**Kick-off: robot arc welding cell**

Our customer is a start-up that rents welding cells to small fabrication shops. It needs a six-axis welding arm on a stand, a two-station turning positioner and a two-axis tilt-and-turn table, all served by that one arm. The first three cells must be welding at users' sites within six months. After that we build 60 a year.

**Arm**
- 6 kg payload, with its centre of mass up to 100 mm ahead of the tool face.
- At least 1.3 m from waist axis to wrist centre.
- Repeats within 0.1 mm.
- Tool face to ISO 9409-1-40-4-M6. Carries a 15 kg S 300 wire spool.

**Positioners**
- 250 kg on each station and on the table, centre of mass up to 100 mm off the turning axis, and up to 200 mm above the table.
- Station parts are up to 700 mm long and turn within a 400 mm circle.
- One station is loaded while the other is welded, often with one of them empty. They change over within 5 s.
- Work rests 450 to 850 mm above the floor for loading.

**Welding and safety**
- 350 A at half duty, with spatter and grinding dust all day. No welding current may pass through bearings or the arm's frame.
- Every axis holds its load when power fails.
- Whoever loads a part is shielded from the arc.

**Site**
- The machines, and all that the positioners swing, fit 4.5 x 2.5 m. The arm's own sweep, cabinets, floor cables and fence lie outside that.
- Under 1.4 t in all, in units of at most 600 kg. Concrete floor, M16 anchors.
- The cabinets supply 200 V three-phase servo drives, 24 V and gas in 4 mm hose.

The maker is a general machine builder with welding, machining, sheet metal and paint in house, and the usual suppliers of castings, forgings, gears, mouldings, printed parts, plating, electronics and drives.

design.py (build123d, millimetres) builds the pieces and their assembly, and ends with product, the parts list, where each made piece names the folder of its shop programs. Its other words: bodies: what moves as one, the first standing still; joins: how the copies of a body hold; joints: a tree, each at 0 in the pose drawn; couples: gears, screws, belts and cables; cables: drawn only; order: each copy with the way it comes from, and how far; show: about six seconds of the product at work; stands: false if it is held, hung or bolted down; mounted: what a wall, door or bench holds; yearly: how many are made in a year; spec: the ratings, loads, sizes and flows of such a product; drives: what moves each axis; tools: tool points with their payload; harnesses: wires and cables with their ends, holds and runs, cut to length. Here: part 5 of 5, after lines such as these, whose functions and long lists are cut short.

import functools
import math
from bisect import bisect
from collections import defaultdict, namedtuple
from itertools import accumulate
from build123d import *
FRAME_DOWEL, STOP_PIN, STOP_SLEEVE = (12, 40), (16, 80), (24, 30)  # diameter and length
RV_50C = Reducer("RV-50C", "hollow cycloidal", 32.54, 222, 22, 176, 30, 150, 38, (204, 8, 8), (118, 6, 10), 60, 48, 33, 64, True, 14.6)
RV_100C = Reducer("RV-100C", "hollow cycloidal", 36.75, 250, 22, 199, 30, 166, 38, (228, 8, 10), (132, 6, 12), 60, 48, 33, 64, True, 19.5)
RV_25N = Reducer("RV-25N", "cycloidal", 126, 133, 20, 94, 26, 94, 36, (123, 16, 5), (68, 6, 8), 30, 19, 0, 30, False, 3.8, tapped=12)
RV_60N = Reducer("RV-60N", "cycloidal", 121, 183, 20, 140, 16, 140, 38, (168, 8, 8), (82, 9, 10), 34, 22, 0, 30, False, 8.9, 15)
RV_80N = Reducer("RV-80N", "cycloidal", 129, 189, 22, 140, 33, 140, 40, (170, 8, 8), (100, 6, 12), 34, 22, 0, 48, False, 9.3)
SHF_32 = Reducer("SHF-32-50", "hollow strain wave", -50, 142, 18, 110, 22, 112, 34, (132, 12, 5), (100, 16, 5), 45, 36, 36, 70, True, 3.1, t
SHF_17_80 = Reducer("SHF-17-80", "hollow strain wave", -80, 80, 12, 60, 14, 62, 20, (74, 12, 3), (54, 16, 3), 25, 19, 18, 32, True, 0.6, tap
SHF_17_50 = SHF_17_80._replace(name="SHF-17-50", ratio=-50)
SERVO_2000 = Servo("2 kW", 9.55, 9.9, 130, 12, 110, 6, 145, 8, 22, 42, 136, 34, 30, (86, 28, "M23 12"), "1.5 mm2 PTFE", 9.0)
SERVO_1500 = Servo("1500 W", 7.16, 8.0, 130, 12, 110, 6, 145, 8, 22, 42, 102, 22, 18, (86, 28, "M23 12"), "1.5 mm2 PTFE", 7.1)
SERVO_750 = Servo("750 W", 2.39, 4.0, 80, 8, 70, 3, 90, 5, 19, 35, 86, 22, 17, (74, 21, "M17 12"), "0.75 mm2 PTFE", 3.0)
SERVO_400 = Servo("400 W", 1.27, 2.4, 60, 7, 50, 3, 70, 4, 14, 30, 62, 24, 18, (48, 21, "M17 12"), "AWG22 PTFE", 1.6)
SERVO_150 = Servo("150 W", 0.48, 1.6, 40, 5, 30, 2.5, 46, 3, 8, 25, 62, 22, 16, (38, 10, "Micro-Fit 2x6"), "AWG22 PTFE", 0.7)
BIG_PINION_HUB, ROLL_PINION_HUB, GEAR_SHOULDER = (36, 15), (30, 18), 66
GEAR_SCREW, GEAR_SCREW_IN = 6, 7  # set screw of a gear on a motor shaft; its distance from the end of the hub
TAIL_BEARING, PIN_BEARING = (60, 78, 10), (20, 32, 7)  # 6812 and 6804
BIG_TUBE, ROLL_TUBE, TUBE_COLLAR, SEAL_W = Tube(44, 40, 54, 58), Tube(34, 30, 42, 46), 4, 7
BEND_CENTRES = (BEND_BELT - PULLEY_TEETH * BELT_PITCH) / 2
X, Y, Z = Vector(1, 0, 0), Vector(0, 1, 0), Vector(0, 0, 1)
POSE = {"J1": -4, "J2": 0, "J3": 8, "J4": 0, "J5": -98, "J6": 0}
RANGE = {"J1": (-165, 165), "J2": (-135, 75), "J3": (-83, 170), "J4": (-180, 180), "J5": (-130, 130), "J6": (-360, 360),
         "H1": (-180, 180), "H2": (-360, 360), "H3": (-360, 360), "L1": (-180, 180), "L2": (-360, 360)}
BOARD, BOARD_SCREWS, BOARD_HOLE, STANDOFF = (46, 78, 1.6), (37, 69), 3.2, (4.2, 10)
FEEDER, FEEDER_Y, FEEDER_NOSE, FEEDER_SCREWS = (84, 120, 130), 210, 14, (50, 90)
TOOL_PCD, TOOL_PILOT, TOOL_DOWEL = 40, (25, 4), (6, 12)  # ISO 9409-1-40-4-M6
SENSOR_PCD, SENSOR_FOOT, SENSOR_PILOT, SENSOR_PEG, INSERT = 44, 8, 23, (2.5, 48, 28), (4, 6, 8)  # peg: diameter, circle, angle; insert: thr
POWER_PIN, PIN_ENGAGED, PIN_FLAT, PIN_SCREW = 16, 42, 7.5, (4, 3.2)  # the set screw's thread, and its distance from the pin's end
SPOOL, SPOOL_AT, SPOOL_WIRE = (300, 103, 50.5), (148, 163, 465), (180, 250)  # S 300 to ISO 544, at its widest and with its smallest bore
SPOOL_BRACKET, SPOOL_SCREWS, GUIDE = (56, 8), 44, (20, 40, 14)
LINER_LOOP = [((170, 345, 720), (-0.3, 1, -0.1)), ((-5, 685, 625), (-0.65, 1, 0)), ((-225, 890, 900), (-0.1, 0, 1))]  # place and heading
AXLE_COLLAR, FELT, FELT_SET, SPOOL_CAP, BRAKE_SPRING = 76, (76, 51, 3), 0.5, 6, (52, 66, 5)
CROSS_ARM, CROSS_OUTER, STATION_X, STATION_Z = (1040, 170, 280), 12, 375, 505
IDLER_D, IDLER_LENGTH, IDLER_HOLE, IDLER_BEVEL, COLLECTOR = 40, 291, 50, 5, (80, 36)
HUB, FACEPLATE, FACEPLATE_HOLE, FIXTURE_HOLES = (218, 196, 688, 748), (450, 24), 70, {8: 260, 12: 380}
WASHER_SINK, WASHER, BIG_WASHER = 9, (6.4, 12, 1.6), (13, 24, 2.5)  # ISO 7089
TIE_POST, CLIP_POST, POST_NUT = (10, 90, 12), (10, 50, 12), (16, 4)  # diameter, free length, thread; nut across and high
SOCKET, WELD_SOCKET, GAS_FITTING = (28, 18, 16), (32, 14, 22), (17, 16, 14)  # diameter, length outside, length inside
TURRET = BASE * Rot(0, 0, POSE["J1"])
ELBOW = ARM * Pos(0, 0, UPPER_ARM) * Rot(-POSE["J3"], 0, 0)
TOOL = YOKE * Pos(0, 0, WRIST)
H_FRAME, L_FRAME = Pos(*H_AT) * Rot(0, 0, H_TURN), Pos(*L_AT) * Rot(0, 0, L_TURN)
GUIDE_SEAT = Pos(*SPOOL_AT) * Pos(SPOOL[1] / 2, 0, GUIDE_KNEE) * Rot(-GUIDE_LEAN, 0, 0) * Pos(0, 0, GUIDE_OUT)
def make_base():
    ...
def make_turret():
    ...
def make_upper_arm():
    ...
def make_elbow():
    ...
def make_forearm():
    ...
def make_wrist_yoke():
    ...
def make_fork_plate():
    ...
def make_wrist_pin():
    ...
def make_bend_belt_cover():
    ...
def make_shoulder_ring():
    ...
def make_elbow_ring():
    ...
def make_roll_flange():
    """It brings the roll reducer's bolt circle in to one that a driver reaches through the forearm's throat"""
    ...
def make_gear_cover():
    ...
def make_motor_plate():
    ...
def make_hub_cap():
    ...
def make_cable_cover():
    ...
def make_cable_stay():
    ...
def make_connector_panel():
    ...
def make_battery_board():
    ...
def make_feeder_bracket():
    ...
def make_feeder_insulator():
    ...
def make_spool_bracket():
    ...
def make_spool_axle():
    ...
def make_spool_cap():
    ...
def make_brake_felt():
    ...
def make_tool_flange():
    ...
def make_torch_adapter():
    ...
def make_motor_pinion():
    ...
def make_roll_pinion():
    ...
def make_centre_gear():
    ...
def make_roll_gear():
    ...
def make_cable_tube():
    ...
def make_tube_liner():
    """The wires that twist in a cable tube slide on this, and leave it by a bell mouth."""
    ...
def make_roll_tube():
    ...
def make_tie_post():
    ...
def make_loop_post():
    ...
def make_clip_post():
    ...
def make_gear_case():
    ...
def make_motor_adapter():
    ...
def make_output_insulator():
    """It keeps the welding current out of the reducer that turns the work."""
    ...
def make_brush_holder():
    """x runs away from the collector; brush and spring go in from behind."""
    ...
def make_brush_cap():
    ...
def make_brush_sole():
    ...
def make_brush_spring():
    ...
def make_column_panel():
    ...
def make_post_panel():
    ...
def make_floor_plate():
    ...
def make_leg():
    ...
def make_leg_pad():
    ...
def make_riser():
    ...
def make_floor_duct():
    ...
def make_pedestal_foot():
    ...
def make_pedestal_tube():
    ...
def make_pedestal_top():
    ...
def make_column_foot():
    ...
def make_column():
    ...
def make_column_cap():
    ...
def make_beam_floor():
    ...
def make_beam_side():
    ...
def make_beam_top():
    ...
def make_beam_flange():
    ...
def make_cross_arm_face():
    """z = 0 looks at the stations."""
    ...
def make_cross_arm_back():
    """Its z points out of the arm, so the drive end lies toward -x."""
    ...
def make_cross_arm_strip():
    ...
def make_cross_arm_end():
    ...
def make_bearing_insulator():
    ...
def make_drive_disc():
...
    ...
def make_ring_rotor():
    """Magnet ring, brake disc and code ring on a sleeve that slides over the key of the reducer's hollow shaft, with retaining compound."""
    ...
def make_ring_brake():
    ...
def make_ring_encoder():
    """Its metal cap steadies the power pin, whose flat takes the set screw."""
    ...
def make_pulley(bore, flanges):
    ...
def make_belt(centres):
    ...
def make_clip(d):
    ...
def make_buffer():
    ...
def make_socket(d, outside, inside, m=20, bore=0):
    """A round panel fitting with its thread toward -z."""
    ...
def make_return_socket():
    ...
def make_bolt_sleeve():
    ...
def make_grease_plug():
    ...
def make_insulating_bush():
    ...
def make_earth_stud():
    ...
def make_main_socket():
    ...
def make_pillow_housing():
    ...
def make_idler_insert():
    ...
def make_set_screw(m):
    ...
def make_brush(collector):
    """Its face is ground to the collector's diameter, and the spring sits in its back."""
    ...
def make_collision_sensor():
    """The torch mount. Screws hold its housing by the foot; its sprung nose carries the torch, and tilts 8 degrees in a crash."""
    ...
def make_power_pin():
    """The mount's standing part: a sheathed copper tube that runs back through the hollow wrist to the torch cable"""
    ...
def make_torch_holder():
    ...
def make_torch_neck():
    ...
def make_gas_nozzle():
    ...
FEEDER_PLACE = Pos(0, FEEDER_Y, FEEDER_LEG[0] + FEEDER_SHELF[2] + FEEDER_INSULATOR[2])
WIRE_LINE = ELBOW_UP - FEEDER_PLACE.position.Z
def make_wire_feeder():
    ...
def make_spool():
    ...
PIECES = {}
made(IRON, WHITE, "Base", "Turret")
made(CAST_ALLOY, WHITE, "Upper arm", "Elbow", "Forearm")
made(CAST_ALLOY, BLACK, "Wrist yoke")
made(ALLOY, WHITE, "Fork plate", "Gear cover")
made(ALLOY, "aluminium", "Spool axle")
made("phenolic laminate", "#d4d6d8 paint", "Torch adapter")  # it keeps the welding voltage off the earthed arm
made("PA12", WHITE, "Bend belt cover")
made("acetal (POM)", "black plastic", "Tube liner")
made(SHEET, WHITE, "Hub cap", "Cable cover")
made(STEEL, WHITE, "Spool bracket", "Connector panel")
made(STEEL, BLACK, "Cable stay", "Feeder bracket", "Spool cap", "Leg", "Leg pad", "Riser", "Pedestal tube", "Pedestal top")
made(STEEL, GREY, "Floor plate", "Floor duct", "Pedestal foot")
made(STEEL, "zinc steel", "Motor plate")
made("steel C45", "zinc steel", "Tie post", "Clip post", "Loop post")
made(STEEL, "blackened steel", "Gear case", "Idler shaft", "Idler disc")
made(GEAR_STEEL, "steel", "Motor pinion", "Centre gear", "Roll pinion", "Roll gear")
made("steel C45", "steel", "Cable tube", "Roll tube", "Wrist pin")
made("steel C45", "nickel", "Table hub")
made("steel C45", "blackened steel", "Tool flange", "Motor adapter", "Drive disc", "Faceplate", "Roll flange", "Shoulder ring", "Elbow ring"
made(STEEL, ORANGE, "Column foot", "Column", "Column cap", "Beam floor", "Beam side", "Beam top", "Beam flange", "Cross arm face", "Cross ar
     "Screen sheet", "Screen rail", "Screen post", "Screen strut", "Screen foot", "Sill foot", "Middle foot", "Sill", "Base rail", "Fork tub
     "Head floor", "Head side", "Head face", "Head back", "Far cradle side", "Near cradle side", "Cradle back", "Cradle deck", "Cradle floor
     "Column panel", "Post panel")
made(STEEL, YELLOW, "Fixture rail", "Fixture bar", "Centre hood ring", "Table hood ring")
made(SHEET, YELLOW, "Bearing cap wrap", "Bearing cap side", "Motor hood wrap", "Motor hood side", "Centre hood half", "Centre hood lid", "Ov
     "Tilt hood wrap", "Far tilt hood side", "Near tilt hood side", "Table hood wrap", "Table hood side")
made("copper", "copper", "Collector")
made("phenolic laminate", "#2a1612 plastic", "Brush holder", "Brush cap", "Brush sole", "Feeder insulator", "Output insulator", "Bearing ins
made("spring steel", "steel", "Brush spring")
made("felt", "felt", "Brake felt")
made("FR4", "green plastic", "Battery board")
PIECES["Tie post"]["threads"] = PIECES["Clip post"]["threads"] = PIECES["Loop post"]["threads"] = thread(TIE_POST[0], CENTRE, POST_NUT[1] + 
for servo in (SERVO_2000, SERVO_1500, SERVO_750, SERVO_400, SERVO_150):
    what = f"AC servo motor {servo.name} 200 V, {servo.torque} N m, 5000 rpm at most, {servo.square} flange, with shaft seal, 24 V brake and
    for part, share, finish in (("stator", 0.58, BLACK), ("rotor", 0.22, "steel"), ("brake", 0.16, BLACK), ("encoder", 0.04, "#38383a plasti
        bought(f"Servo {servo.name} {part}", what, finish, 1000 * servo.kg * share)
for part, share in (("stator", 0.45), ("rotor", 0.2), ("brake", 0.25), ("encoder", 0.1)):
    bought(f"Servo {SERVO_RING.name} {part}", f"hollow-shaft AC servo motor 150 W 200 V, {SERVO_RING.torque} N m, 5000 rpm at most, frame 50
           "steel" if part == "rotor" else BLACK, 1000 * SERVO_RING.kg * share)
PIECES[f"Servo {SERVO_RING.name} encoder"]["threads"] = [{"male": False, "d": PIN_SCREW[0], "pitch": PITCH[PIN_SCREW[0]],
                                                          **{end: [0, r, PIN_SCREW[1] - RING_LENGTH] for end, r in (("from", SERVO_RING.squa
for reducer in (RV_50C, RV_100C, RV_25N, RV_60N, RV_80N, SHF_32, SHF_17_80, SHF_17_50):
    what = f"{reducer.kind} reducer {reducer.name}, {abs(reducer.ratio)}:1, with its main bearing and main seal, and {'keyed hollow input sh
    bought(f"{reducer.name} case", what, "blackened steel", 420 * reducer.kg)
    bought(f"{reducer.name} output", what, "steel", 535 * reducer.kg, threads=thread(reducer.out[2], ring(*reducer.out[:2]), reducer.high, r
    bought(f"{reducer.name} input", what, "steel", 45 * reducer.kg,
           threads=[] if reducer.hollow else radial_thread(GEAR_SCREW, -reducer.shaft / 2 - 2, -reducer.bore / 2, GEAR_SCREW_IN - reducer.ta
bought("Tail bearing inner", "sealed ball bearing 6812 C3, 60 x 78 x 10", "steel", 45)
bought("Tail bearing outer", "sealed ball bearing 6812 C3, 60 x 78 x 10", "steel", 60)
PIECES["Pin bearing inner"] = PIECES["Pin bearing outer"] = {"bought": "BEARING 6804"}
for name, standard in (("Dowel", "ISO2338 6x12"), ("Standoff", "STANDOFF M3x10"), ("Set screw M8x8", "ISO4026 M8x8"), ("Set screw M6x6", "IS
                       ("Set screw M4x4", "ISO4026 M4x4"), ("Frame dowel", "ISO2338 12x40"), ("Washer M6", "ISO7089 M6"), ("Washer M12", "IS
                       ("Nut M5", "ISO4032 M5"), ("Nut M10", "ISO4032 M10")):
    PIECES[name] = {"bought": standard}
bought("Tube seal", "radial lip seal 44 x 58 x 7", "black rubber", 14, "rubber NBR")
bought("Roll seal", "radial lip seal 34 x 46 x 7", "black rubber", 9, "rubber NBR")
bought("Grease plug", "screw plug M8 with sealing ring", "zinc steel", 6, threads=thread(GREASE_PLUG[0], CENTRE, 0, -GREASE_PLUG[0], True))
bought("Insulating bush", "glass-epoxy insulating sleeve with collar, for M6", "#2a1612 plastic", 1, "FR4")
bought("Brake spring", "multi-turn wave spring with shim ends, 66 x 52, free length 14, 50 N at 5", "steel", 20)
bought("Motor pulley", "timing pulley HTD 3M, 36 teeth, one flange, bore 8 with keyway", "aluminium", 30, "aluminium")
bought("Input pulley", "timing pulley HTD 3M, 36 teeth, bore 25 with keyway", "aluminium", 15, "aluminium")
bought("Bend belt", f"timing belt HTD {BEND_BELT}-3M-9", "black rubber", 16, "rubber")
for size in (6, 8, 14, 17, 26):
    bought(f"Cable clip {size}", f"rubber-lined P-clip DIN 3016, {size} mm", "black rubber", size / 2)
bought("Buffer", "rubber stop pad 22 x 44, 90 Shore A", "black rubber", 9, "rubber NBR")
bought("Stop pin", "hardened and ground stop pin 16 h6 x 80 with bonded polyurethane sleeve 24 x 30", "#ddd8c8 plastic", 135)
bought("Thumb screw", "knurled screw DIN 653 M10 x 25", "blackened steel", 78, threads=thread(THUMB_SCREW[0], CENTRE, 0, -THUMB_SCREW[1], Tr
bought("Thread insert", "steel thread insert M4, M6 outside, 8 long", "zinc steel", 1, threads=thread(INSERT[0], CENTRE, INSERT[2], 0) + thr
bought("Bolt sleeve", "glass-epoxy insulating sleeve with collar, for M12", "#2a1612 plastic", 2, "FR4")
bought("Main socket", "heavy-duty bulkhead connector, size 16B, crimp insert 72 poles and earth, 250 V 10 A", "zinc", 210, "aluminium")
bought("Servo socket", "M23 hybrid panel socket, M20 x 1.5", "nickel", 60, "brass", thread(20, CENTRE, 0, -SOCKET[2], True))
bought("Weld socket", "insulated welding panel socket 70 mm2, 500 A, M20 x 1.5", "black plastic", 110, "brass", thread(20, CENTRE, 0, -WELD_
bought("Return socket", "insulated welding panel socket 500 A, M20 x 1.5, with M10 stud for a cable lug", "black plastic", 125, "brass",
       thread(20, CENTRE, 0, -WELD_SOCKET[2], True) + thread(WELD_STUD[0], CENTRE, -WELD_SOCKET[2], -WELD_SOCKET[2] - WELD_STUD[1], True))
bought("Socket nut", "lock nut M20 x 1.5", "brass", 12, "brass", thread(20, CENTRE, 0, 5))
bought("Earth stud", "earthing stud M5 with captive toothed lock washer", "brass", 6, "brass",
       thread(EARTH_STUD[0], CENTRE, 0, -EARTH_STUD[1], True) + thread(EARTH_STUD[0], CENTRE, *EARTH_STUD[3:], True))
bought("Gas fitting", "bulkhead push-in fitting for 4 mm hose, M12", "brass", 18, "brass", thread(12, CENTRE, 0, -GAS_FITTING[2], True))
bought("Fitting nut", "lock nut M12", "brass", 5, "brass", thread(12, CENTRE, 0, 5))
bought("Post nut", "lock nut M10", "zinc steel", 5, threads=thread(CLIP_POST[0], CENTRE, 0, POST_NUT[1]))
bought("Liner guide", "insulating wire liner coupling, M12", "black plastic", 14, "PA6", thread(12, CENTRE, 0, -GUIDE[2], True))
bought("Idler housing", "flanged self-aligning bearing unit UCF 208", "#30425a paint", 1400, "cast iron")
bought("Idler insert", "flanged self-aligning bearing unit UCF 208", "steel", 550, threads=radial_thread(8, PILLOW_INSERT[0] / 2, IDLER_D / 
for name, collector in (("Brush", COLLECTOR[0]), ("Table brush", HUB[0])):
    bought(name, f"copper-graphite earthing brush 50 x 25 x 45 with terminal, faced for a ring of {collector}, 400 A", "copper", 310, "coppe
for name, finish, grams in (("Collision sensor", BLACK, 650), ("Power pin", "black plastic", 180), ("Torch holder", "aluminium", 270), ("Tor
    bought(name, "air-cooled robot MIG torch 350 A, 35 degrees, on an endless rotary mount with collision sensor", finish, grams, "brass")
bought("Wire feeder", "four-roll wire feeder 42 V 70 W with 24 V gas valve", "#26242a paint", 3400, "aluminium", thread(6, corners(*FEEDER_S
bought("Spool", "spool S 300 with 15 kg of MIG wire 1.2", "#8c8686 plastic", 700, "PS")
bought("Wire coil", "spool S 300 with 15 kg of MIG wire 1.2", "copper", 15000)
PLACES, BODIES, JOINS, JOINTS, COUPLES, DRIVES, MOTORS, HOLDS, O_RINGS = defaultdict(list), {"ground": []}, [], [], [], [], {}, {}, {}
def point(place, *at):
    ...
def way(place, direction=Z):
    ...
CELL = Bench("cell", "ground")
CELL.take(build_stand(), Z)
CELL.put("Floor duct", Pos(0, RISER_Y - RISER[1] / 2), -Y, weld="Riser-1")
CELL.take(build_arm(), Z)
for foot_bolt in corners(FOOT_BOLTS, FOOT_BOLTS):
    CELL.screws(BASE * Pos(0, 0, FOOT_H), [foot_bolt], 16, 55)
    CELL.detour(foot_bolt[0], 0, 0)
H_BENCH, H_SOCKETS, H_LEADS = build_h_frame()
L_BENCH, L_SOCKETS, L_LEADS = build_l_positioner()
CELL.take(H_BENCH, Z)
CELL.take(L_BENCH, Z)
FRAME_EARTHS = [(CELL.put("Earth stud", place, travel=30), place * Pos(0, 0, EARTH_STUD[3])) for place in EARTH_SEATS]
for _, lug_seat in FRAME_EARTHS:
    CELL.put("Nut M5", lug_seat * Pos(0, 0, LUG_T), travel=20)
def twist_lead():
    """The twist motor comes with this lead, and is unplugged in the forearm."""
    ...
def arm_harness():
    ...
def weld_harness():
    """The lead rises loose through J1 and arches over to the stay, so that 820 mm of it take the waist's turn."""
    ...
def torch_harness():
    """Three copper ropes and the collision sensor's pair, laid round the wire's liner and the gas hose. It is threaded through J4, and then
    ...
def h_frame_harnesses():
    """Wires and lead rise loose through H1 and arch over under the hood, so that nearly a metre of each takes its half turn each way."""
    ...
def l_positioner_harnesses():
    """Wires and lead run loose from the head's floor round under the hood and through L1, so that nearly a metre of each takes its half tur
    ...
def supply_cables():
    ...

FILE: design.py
# The controller and the welding supply stand in cabinets of their own. Each rail, its source, and what it feeds:
# 200 V three-phase from a servo driver for each axis, rated / peak: J1, J2 8 / 24 A; J3 4 / 12 A; J4 2.4 / 7 A; J5, J6 1.6 / 4.8 A, through the main socket and the
#   arm's harness; H1, H2, H3, L1, L2 9.9 / 30 A, through a hybrid socket each. The stop button, the collision sensor and the gate switch at the table cut all drivers by their safe-torque-off input.
# 24 V 12 A from the controller: a relay output for each of the eleven brakes (0.8 A at most), which shut without it.
# 5 V 0.15 A from each driver to its encoder, whose data pair runs in the same screened cable; 3.6 V from the battery board keeps the arm's turn counts,
#   and a 3.6 V cell at each positioner driver keeps that axis's, through a third pair of its encoder cable.
# From the welding supply, through the main socket: feed motor 42 V 2 A, gas valve 24 V 0.3 A. Gas at 4 bar: fitting, hose, valve, torch cable, power pin, nozzle.
# Welding current 350 A at half duty: socket, feeder, torch cable, power pin, torch; it returns by the positioners' brushes and sockets.
#   The gate switch at the table shuts it off too, and the controller allows no arc while H1 turns.
HARNESSES = [arm_harness(), twist_lead(), weld_harness(), torch_harness(), *h_frame_harnesses(), *l_positioner_harnesses(), *supply_cables()]
LINER = [["turret", point(TURRET * GUIDE_SEAT, 0, 0, GUIDE[1]), way(TURRET * GUIDE_SEAT)],
         *(["turret", point(TURRET, *at), way(TURRET, Vector(*along).normalized())] for at, along in LINER_LOOP),
         ["elbow", point(ELBOW * FEEDER_PLACE, 0, FEEDER[1] / 2 + FEEDER_NOSE, WIRE_LINE), way(ELBOW, -Y)]]
CABLES = [{"d": 10, "finish": "black rubber", "through": LINER}]


def copies(name, piece):
    return [place * piece for place in PLACES[name]]


if __name__ == "__main__":
    assembly = Compound(children=[
        PLACES["Floor plate"][0] * make_floor_plate(),  # Floor plate-1
        *copies("Leg", make_leg()),  # Leg
        *copies("Leg pad", make_leg_pad()),  # Leg pad
        PLACES["Riser"][0] * make_riser(),  # Riser-1
        PLACES["Pedestal foot"][0] * make_pedestal_foot(),  # Pedestal foot-1
        PLACES["Pedestal tube"][0] * make_pedestal_tube(),  # Pedestal tube-1
        PLACES["Pedestal top"][0] * make_pedestal_top(),  # Pedestal top-1
        PLACES["Floor duct"][0] * make_floor_duct(),  # Floor duct-1
        PLACES["Turret"][0] * make_turret(),  # Turret-1
        *copies("Cable clip 17", make_clip(17)),  # Cable clip 17
        *copies("Cable clip 14", make_clip(14)),  # Cable clip 14
        *copies("Tube seal", make_lip_seal(BIG_TUBE)),  # Tube seal
        *copies("Tail bearing inner", make_bearing_inner(TAIL_BEARING, GEAR_SHOULDER)),  # Tail bearing inner
        *copies("Tail bearing outer", make_bearing_outer(TAIL_BEARING, GEAR_SHOULDER)),  # Tail bearing outer
        PLACES["RV-50C case"][0] * make_reducer_case(RV_50C),  # RV-50C case-1
        PLACES["RV-50C output"][0] * make_reducer_output(RV_50C),  # RV-50C output-1
        PLACES["RV-50C input"][0] * make_reducer_input(RV_50C),  # RV-50C input-1
        PLACES["O-ring 173x2"][0] * make_o_ring(O_RINGS["O-ring 173x2"]),  # O-ring 173x2-1
        *copies("Centre gear", make_centre_gear()),  # Centre gear
        *copies("Servo 1500 W stator", make_stator(SERVO_1500)),  # Servo 1500 W stator
        *copies("Servo 1500 W brake", make_brake(SERVO_1500)),  # Servo 1500 W brake
        *copies("Servo 1500 W encoder", make_encoder(SERVO_1500)),  # Servo 1500 W encoder
        *copies("Servo 1500 W rotor", make_rotor(SERVO_1500)),  # Servo 1500 W rotor
        *copies("O-ring 107x2", make_o_ring(O_RINGS["O-ring 107x2"])),  # O-ring 107x2
        *copies("Motor pinion", make_motor_pinion()),  # Motor pinion
        *copies("Grease plug", make_grease_plug()),  # Grease plug
        PLACES["RV-60N case"][0] * make_reducer_case(RV_60N),  # RV-60N case-1
        PLACES["RV-60N output"][0] * make_reducer_output(RV_60N),  # RV-60N output-1
        *copies("O-ring 137x2", make_o_ring(O_RINGS["O-ring 137x2"])),  # O-ring 137x2
        PLACES["RV-60N input"][0] * make_reducer_input(RV_60N),  # RV-60N input-1
        PLACES["Cable stay"][0] * make_cable_stay(),  # Cable stay-1
        PLACES["Base"][0] * make_base(),  # Base-1
        *copies("Clip post", make_clip_post()),  # Clip post
        *copies("Post nut", make_lock_nut(CLIP_POST[0], *POST_NUT)),  # Post nut
        *copies("Earth stud", make_earth_stud()),  # Earth stud
        *copies("Cable tube", make_cable_tube()),  # Cable tube
        *copies("O-ring 45x2", make_o_ring(O_RINGS["O-ring 45x2"])),  # O-ring 45x2
        PLACES["Upper arm"][0] * make_upper_arm(),  # Upper arm-1
        PLACES["Elbow"][0] * make_elbow(),  # Elbow-1
        PLACES["RV-25N case"][0] * make_reducer_case(RV_25N),  # RV-25N case-1
        PLACES["RV-25N output"][0] * make_reducer_output(RV_25N),  # RV-25N output-1
        PLACES["O-ring 91x2"][0] * make_o_ring(O_RINGS["O-ring 91x2"]),  # O-ring 91x2-1
        PLACES["O-ring 66x2"][0] * make_o_ring(O_RINGS["O-ring 66x2"]),  # O-ring 66x2-1
        PLACES["Servo 750 W stator"][0] * make_stator(SERVO_750),  # Servo 750 W stator-1
        PLACES["Servo 750 W brake"][0] * make_brake(SERVO_750),  # Servo 750 W brake-1
        PLACES["Servo 750 W encoder"][0] * make_encoder(SERVO_750),  # Servo 750 W encoder-1
        PLACES["Servo 750 W rotor"][0] * make_rotor(SERVO_750),  # Servo 750 W rotor-1
        PLACES["RV-25N input"][0] * make_reducer_input(RV_25N),  # RV-25N input-1
        PLACES["Gear cover"][0] * make_gear_cover(),  # Gear cover-1
        PLACES["Roll seal"][0] * make_lip_seal(ROLL_TUBE),  # Roll seal-1
        PLACES["O-ring 46x2"][0] * make_o_ring(O_RINGS["O-ring 46x2"]),  # O-ring 46x2-1
        PLACES["Servo 400 W stator"][0] * make_stator(SERVO_400),  # Servo 400 W stator-1
        PLACES["Servo 400 W brake"][0] * make_brake(SERVO_400),  # Servo 400 W brake-1
        PLACES["Servo 400 W encoder"][0] * make_encoder(SERVO_400),  # Servo 400 W encoder-1
        PLACES["Servo 400 W rotor"][0] * make_rotor(SERVO_400),  # Servo 400 W rotor-1
        PLACES["Roll pinion"][0] * make_roll_pinion(),  # Roll pinion-1
        PLACES["SHF-32-50 case"][0] * make_reducer_case(SHF_32),  # SHF-32-50 case-1
        PLACES["SHF-32-50 output"][0] * make_reducer_output(SHF_32),  # SHF-32-50 output-1
        PLACES["SHF-32-50 input"][0] * make_reducer_input(SHF_32),  # SHF-32-50 input-1
        PLACES["Roll gear"][0] * make_roll_gear(),  # Roll gear-1
        *copies("Buffer", make_buffer()),  # Buffer
        *copies("Hub cap", make_hub_cap()),  # Hub cap
        *copies("Shoulder ring", make_shoulder_ring()),  # Shoulder ring
        *copies("Elbow ring", make_elbow_ring()),  # Elbow ring
        *copies("Stop pin", make_stop_pin()),  # Stop pin
        *copies("Roll flange", make_roll_flange()),  # Roll flange
        PLACES["Forearm"][0] * make_forearm(),  # Forearm-1
        PLACES["Roll tube"][0] * make_roll_tube(),  # Roll tube-1
        PLACES["SHF-17-80 case"][0] * make_reducer_case(SHF_17_80),  # SHF-17-80 case-1
        PLACES["SHF-17-80 output"][0] * make_reducer_output(SHF_17_80),  # SHF-17-80 output-1
        PLACES["SHF-17-80 input"][0] * make_reducer_input(SHF_17_80),  # SHF-17-80 input-1
        PLACES["Motor plate"][0] * make_motor_plate(),  # Motor plate-1
        *copies("Servo 150 W stator", make_stator(SERVO_150)),  # Servo 150 W stator
        *copies("Servo 150 W brake", make_brake(SERVO_150)),  # Servo 150 W brake
        *copies("Servo 150 W encoder", make_encoder(SERVO_150)),  # Servo 150 W encoder
        *copies("Servo 150 W rotor", make_rotor(SERVO_150)),  # Servo 150 W rotor
        *copies("Input pulley", make_pulley(SHF_17_80.shaft, 2)),  # Input pulley
        *copies("Motor pulley", make_pulley(SERVO_150.shaft, 1)),  # Motor pulley
        PLACES["Bend belt"][0] * make_belt(BEND_CENTRES),  # Bend belt-1
        PLACES["Bend belt cover"][0] * make_bend_belt_cover(),  # Bend belt cover-1
        PLACES["Wrist yoke"][0] * make_wrist_yoke(),  # Wrist yoke-1
        PLACES["SHF-17-50 case"][0] * make_reducer_case(SHF_17_50),  # SHF-17-50 case-1
        PLACES["SHF-17-50 output"][0] * make_reducer_output(SHF_17_50),  # SHF-17-50 output-1
        PLACES["SHF-17-50 input"][0] * make_reducer_input(SHF_17_50),  # SHF-17-50 input-1
        PLACES["Tool flange"][0] * make_tool_flange(),  # Tool flange-1
        *copies("Servo 150 W hollow stator", make_ring_stator()),  # Servo 150 W hollow stator
        *copies("Servo 150 W hollow rotor", make_ring_rotor()),  # Servo 150 W hollow rotor
        *copies("Servo 150 W hollow brake", make_ring_brake()),  # Servo 150 W hollow brake
        *copies("Servo 150 W hollow encoder", make_ring_encoder()),  # Servo 150 W hollow encoder
        PLACES["Wrist pin"][0] * make_wrist_pin(),  # Wrist pin-1
        *copies("Dowel", make_dowel(*TOOL_DOWEL)),  # Dowel
        PLACES["Fork plate"][0] * make_fork_plate(),  # Fork plate-1
        PLACES["Pin bearing outer"][0] * make_bearing_outer(PIN_BEARING, 23.8),  # Pin bearing outer-1
        PLACES["Pin bearing inner"][0] * make_bearing_inner(PIN_BEARING, 23.8),  # Pin bearing inner-1
        PLACES["Cable clip 6"][0] * make_clip(6),  # Cable clip 6-1
        PLACES["Cable clip 26"][0] * make_clip(26),  # Cable clip 26-1
        PLACES["Torch adapter"][0] * make_torch_adapter(),  # Torch adapter-1
        *copies("Washer M6", make_ring(*WASHER)),  # Washer M6
        PLACES["Collision sensor"][0] * make_collision_sensor(),  # Collision sensor-1
        *copies("Power pin", make_power_pin()),  # Power pin
        *copies("Thread insert", make_ring(*INSERT)),  # Thread insert
        *copies("Set screw M4x4", make_set_screw(PIN_SCREW[0])),  # Set screw M4x4
        PLACES["Torch holder"][0] * make_torch_holder(),  # Torch holder-1
        PLACES["Torch neck"][0] * make_torch_neck(),  # Torch neck-1
        PLACES["Gas nozzle"][0] * make_gas_nozzle(),  # Gas nozzle-1
        PLACES["Feeder bracket"][0] * make_feeder_bracket(),  # Feeder bracket-1
        PLACES["Feeder insulator"][0] * make_feeder_insulator(),  # Feeder insulator-1
        PLACES["Wire feeder"][0] * make_wire_feeder(),  # Wire feeder-1
        *copies("Insulating bush", make_insulating_bush()),  # Insulating bush
        PLACES["Spool bracket"][0] * make_spool_bracket(),  # Spool bracket-1
        PLACES["Spool axle"][0] * make_spool_axle(),  # Spool axle-1
        PLACES["Liner guide"][0] * make_socket(*GUIDE, 12, 4),  # Liner guide-1
        *copies("Fitting nut", make_lock_nut(12, 17, 5)),  # Fitting nut
        PLACES["Brake spring"][0] * make_ring(*BRAKE_SPRING),  # Brake spring-1
        *copies("Brake felt", make_brake_felt()),  # Brake felt
        PLACES["Spool"][0] * make_spool(),  # Spool-1
        PLACES["Wire coil"][0] * make_ring(*SPOOL_WIRE, SPOOL[1] - 8),  # Wire coil-1
        PLACES["Spool cap"][0] * make_spool_cap(),  # Spool cap-1
        *copies("Thumb screw", make_thumb_screw()),  # Thumb screw
        PLACES["Cable cover"][0] * make_cable_cover(),  # Cable cover-1
        *copies("Nut M5", make_lock_nut(5, 8, 4.7)),  # Nut M5
        PLACES["Connector panel"][0] * make_connector_panel(),  # Connector panel-1
        *copies("Standoff", make_ring(3, *STANDOFF)),  # Standoff
        PLACES["Battery board"][0] * make_battery_board(),  # Battery board-1
        PLACES["Main socket"][0] * make_main_socket(),  # Main socket-1
        *copies("Weld socket", make_socket(*WELD_SOCKET)),  # Weld socket
        PLACES["Socket nut"][0] * make_lock_nut(20, 26, 5),  # Socket nut-1
        PLACES["Gas fitting"][0] * make_socket(*GAS_FITTING, 12, 2.5),  # Gas fitting-1
        PLACES["Column foot"][0] * make_column_foot(),  # Column foot-1
        PLACES["Column"][0] * make_column(),  # Column-1
        PLACES["Column cap"][0] * make_column_cap(),  # Column cap-1
        PLACES["Beam floor"][0] * make_beam_floor(),  # Beam floor-1
        *copies("Beam side", make_beam_side()),  # Beam side
        PLACES["Beam top"][0] * make_beam_top(),  # Beam top-1
        *copies("Beam flange", make_beam_flange()),  # Beam flange
        *copies("Gear case", make_gear_case()),  # Gear case
        *copies("Tie post", make_tie_post()),  # Tie post
        *copies("RV-100C case", make_reducer_case(RV_100C)),  # RV-100C case
        *copies("RV-100C output", make_reducer_output(RV_100C)),  # RV-100C output
        *copies("RV-100C input", make_reducer_input(RV_100C)),  # RV-100C input
        *copies("O-ring 196x2", make_o_ring(O_RINGS["O-ring 196x2"])),  # O-ring 196x2
        *copies("Servo 2 kW stator", make_stator(SERVO_2000)),  # Servo 2 kW stator
        *copies("Servo 2 kW brake", make_brake(SERVO_2000)),  # Servo 2 kW brake
        *copies("Servo 2 kW encoder", make_encoder(SERVO_2000)),  # Servo 2 kW encoder
        *copies("Servo 2 kW rotor", make_rotor(SERVO_2000)),  # Servo 2 kW rotor
        *copies("Cable clip 8", make_clip(8)),  # Cable clip 8
        *copies("Servo socket", make_socket(*SOCKET)),  # Servo socket
        *copies("Return socket", make_return_socket()),  # Return socket
        *copies("Nut M10", make_lock_nut(10, 16, 8.4)),  # Nut M10
        *copies("Column panel", make_column_panel()),  # Column panel
        *copies("Post panel", make_post_panel()),  # Post panel
        *copies("Loop post", make_loop_post()),  # Loop post
        *copies("Tube liner", make_tube_liner()),  # Tube liner
        *copies("Frame dowel", make_dowel(*FRAME_DOWEL)),  # Frame dowel
        *copies("Cross arm face", make_cross_arm_face()),  # Cross arm face
        *copies("Cross arm strip", make_cross_arm_strip()),  # Cross arm strip
        *copies("Cross arm end", make_cross_arm_end()),  # Cross arm end
        *copies("Cross arm back", make_cross_arm_back()),  # Cross arm back
        *copies("Motor adapter", make_motor_adapter()),  # Motor adapter
        *copies("RV-80N case", make_reducer_case(RV_80N)),  # RV-80N case
        *copies("RV-80N output", make_reducer_output(RV_80N)),  # RV-80N output
        *copies("RV-80N input", make_reducer_input(RV_80N)),  # RV-80N input
        *copies("Drive disc", make_drive_disc()),  # Drive disc
        *copies("Brush sole", make_brush_sole()),  # Brush sole
        *copies("Brush", make_brush(COLLECTOR[0])),  # Brush
        *copies("Brush holder", make_brush_holder()),  # Brush holder
        *copies("Brush spring", make_brush_spring()),  # Brush spring
        *copies("Brush cap", make_brush_cap()),  # Brush cap
        *copies("Table brush", make_brush(HUB[0])),  # Table brush
        *copies("Output insulator", make_output_insulator()),  # Output insulator
        *copies("Bearing insulator", make_bearing_insulator()),  # Bearing insulator
        *copies("Bolt sleeve", make_bolt_sleeve()),  # Bolt sleeve
        *copies("Washer M12", make_ring(*BIG_WASHER)),  # Washer M12
        *copies("Idler shaft", make_idler_shaft()),  # Idler shaft
        *copies("Idler disc", make_idler_disc()),  # Idler disc
        *copies("Collector", make_collector()),  # Collector
        *copies("Idler housing", make_pillow_housing()),  # Idler housing
        *copies("Idler insert", make_idler_insert()),  # Idler insert
        *copies("Fixture bar", make_fixture_bar()),  # Fixture bar
        *copies("Fixture rail", make_fixture_rail()),  # Fixture rail
        *copies("Motor hood wrap", make_motor_hood_wrap()),  # Motor hood wrap
        *copies("Motor hood side", make_motor_hood_side()),  # Motor hood side
        *copies("Bearing cap wrap", make_bearing_cap_wrap()),  # Bearing cap wrap
        *copies("Bearing cap side", make_bearing_cap_side()),  # Bearing cap side
        *copies("Oval cover", make_oval_cover()),  # Oval cover
        PLACES["Centre hood ring"][0] * make_centre_hood_ring(),  # Centre hood ring-1
        *copies("Centre hood half", make_centre_hood_half()),  # Centre hood half
        PLACES["Centre hood lid"][0] * make_centre_hood_lid(),  # Centre hood lid-1
        PLACES["Screen rail"][0] * make_screen_rail(),  # Screen rail-1
        *copies("Screen post", make_screen_post()),  # Screen post
        PLACES["Screen strut"][0] * make_screen_strut(),  # Screen strut-1
        PLACES["Screen sheet"][0] * make_screen_sheet(),  # Screen sheet-1
        *copies("Screen foot", make_screen_foot()),  # Screen foot
        PLACES["Base deck"][0] * make_base_deck(),  # Base deck-1
        *copies("Sill", make_sill()),  # Sill
        *copies("Base rail", make_base_rail()),  # Base rail
        *copies("Fork tube", make_fork_tube()),  # Fork tube
        *copies("Sill foot", make_sill_foot()),  # Sill foot
        PLACES["Middle foot"][0] * make_middle_foot(),  # Middle foot-1
        PLACES["Post"][0] * make_post(),  # Post-1
        *copies("Gusset", make_gusset()),  # Gusset
        PLACES["Head floor"][0] * make_head_floor(),  # Head floor-1
        *copies("Foot rib", make_foot_rib()),  # Foot rib
        *copies("Head rib", make_head_rib()),  # Head rib
        PLACES["Head face"][0] * make_head_face(),  # Head face-1
        PLACES["Head back"][0] * make_head_back(),  # Head back-1
        *copies("Head side", make_head_side()),  # Head side
        PLACES["Cradle back"][0] * make_cradle_back(),  # Cradle back-1
        PLACES["Cradle deck"][0] * make_cradle_deck(),  # Cradle deck-1
        PLACES["Cradle rib"][0] * make_cradle_rib(),  # Cradle rib-1
        PLACES["Cradle floor"][0] * make_cradle_floor(),  # Cradle floor-1
        PLACES["Cradle nose"][0] * make_cradle_nose(),  # Cradle nose-1
        PLACES["Cradle front"][0] * make_cradle_front(),  # Cradle front-1
        PLACES["Far cradle side"][0] * make_far_cradle_side(),  # Far cradle side-1
        PLACES["Near cradle side"][0] * make_near_cradle_side(),  # Near cradle side-1
        PLACES["Table hub"][0] * make_table_hub(),  # Table hub-1
        PLACES["Faceplate"][0] * make_faceplate(),  # Faceplate-1
        PLACES["Access cover"][0] * make_access_cover(),  # Access cover-1
        PLACES["Table hood ring"][0] * make_table_hood_ring(),  # Table hood ring-1
        PLACES["Table hood wrap"][0] * make_table_hood_wrap(),  # Table hood wrap-1
        *copies("Table hood side", make_table_hood_side()),  # Table hood side
        PLACES["Tilt hood wrap"][0] * make_tilt_hood_wrap(),  # Tilt hood wrap-1
        PLACES["Far tilt hood side"][0] * make_far_tilt_hood_side(),  # Far tilt hood side-1
        PLACES["Near tilt hood side"][0] * make_near_tilt_hood_side(),  # Near tilt hood side-1
        *copies("Set screw M6x6", make_set_screw(GEAR_SCREW)),  # Set screw M6x6
        *copies("Set screw M8x8", make_set_screw(8)),  # Set screw M8x8
        *copies("Button screw M3x6", make_screw("ISO7380", 3, 6)),  # Button screw M3x6
        *copies("Button screw M4x8", make_screw("ISO7380", 4, 8)),  # Button screw M4x8
        *copies("Button screw M4x10", make_screw("ISO7380", 4, 10)),  # Button screw M4x10
        *copies("Button screw M5x8", make_screw("ISO7380", 5, 8)),  # Button screw M5x8
        *copies("Button screw M5x10", make_screw("ISO7380", 5, 10)),  # Button screw M5x10
        *copies("Button screw M5x12", make_screw("ISO7380", 5, 12)),  # Button screw M5x12
        *copies("Button screw M5x20", make_screw("ISO7380", 5, 20)),  # Button screw M5x20
        *copies("Button screw M6x8", make_screw("ISO7380", 6, 8)),  # Button screw M6x8
        *copies("Button screw M6x10", make_screw("ISO7380", 6, 10)),  # Button screw M6x10
        *copies("Button screw M6x12", make_screw("ISO7380", 6, 12)),  # Button screw M6x12
        *copies("Cap screw M3x8", make_screw("ISO4762", 3, 8)),  # Cap screw M3x8
        *copies("Cap screw M3x10", make_screw("ISO4762", 3, 10)),  # Cap screw M3x10

        *copies("Cap screw M3x12", make_screw("ISO4762", 3, 12)),  # Cap screw M3x12
        *copies("Cap screw M3x20", make_screw("ISO4762", 3, 20)),  # Cap screw M3x20
        *copies("Cap screw M4x10", make_screw("ISO4762", 4, 10)),  # Cap screw M4x10
        *copies("Cap screw M4x12", make_screw("ISO4762", 4, 12)),  # Cap screw M4x12
        *copies("Cap screw M4x16", make_screw("ISO4762", 4, 16)),  # Cap screw M4x16
        *copies("Cap screw M4x20", make_screw("ISO4762", 4, 20)),  # Cap screw M4x20
        *copies("Cap screw M5x14", make_screw("ISO4762", 5, 14)),  # Cap screw M5x14
        *copies("Cap screw M5x16", make_screw("ISO4762", 5, 16)),  # Cap screw M5x16
        *copies("Cap screw M5x20", make_screw("ISO4762", 5, 20)),  # Cap screw M5x20
        *copies("Cap screw M5x30", make_screw("ISO4762", 5, 30)),  # Cap screw M5x30
        *copies("Cap screw M6x16", make_screw("ISO4762", 6, 16)),  # Cap screw M6x16
        *copies("Cap screw M6x20", make_screw("ISO4762", 6, 20)),  # Cap screw M6x20
        *copies("Cap screw M6x25", make_screw("ISO4762", 6, 25)),  # Cap screw M6x25
        *copies("Cap screw M6x35", make_screw("ISO4762", 6, 35)),  # Cap screw M6x35
        *copies("Cap screw M6x50", make_screw("ISO4762", 6, 50)),  # Cap screw M6x50
        *copies("Cap screw M6x65", make_screw("ISO4762", 6, 65)),  # Cap screw M6x65
        *copies("Cap screw M8x16", make_screw("ISO4762", 8, 16)),  # Cap screw M8x16
        *copies("Cap screw M8x20", make_screw("ISO4762", 8, 20)),  # Cap screw M8x20
        *copies("Cap screw M8x25", make_screw("ISO4762", 8, 25)),  # Cap screw M8x25
        *copies("Cap screw M8x30", make_screw("ISO4762", 8, 30)),  # Cap screw M8x30
        *copies("Cap screw M8x35", make_screw("ISO4762", 8, 35)),  # Cap screw M8x35
        *copies("Cap screw M8x55", make_screw("ISO4762", 8, 55)),  # Cap screw M8x55
        *copies("Cap screw M10x35", make_screw("ISO4762", 10, 35)),  # Cap screw M10x35
        *copies("Cap screw M10x55", make_screw("ISO4762", 10, 55)),  # Cap screw M10x55
        *copies("Cap screw M12x30", make_screw("ISO4762", 12, 30)),  # Cap screw M12x30
        *copies("Cap screw M12x35", make_screw("ISO4762", 12, 35)),  # Cap screw M12x35
        *copies("Cap screw M12x40", make_screw("ISO4762", 12, 40)),  # Cap screw M12x40
        *copies("Cap screw M12x55", make_screw("ISO4762", 12, 55)),  # Cap screw M12x55
        *copies("Cap screw M12x60", make_screw("ISO4762", 12, 60)),  # Cap screw M12x60
        *copies("Cap screw M16x35", make_screw("ISO4762", 16, 35)),  # Cap screw M16x35
        *copies("Cap screw M16x40", make_screw("ISO4762", 16, 40)),  # Cap screw M16x40
        *copies("Cap screw M16x55", make_screw("ISO4762", 16, 55)),  # Cap screw M16x55
    ])


def taught(seconds, angles, **positioners):
    """A step of the welding program: the arm's six angles, and the positioners'."""
    return {"move": {**{axis: angle - POSE[axis] for axis, angle in zip(POSE, angles)}, **positioners}, "seconds": seconds}


WORK_KG = 250
SHOW = [taught(1.4, (86, -27, -55, 30, -30, 90), L1=-30, H1=180),  # down to the tilted table, while the H-frame brings in its other station
        {"move": {"L2": 360}, "seconds": 1.8, "steady": True},  # a round seam
        taught(0.5, (70, 0, -30, 20, -40, 90)),
        taught(1.0, (-74, -15, -38, 20, -30, 90), L1=0, H2=90),
        taught(0.5, (-74, -57, -30, 20, -25, 90)),
        {**taught(0.6, (-87, -57, -34, 0, -25, 90)), "steady": True},  # a long seam down the fixture frame
        {**taught(0.6, (-101, -57, -35, -20, -25, 90)), "steady": True},
        taught(0.5, (-101, -12, -42, -20, -30, 90)),
        taught(1.1, POSE.values(), H2=180, H3=180)]
product = {
    "name": "Arc welding cell: six-axis robot with an H-frame positioner and an L-positioner",
    "yearly": 60,
    "pieces": PIECES,
    "bodies": BODIES,
    "joins": JOINS,
    "joints": sorted(JOINTS, key=lambda joint: (joint["name"] not in RANGE, list(RANGE).index(joint["name"]) if joint["name"] in RANGE else 0)),
    "couples": COUPLES,
    "drives": DRIVES,
    "tools": [{"on": "Tool flange-1", "at": point(TOOL), "payload_kg": 6},
              {"on": "Faceplate-1", "at": point(L_FRAME, 0, 0, HUB[3] + FACEPLATE[1]), "payload_kg": WORK_KG},
              {"on": "Fixture rail-1", "at": point(H_FRAME, STATION_X, 0, STATION_Z), "payload_kg": WORK_KG},
              {"on": "Fixture rail-3", "at": point(H_FRAME, -STATION_X, 0, STATION_Z), "payload_kg": WORK_KG}],
    "harnesses": HARNESSES,
    "cables": CABLES,
    "order": CELL.steps,
    "show": SHOW,
    "stands": False,  # fence, gate switches and light curtain belong to the site
    "mounted": ["Leg pad-1", "Leg pad-2", "Leg pad-3", "Leg pad-4", "Column foot-1", "Sill foot-1", "Sill foot-2"],  # anchored to the floor
    "spec": {"grams": 1220000, "volts": 200, "mates": [["Tool flange-1", "PCD 40"]]},
}
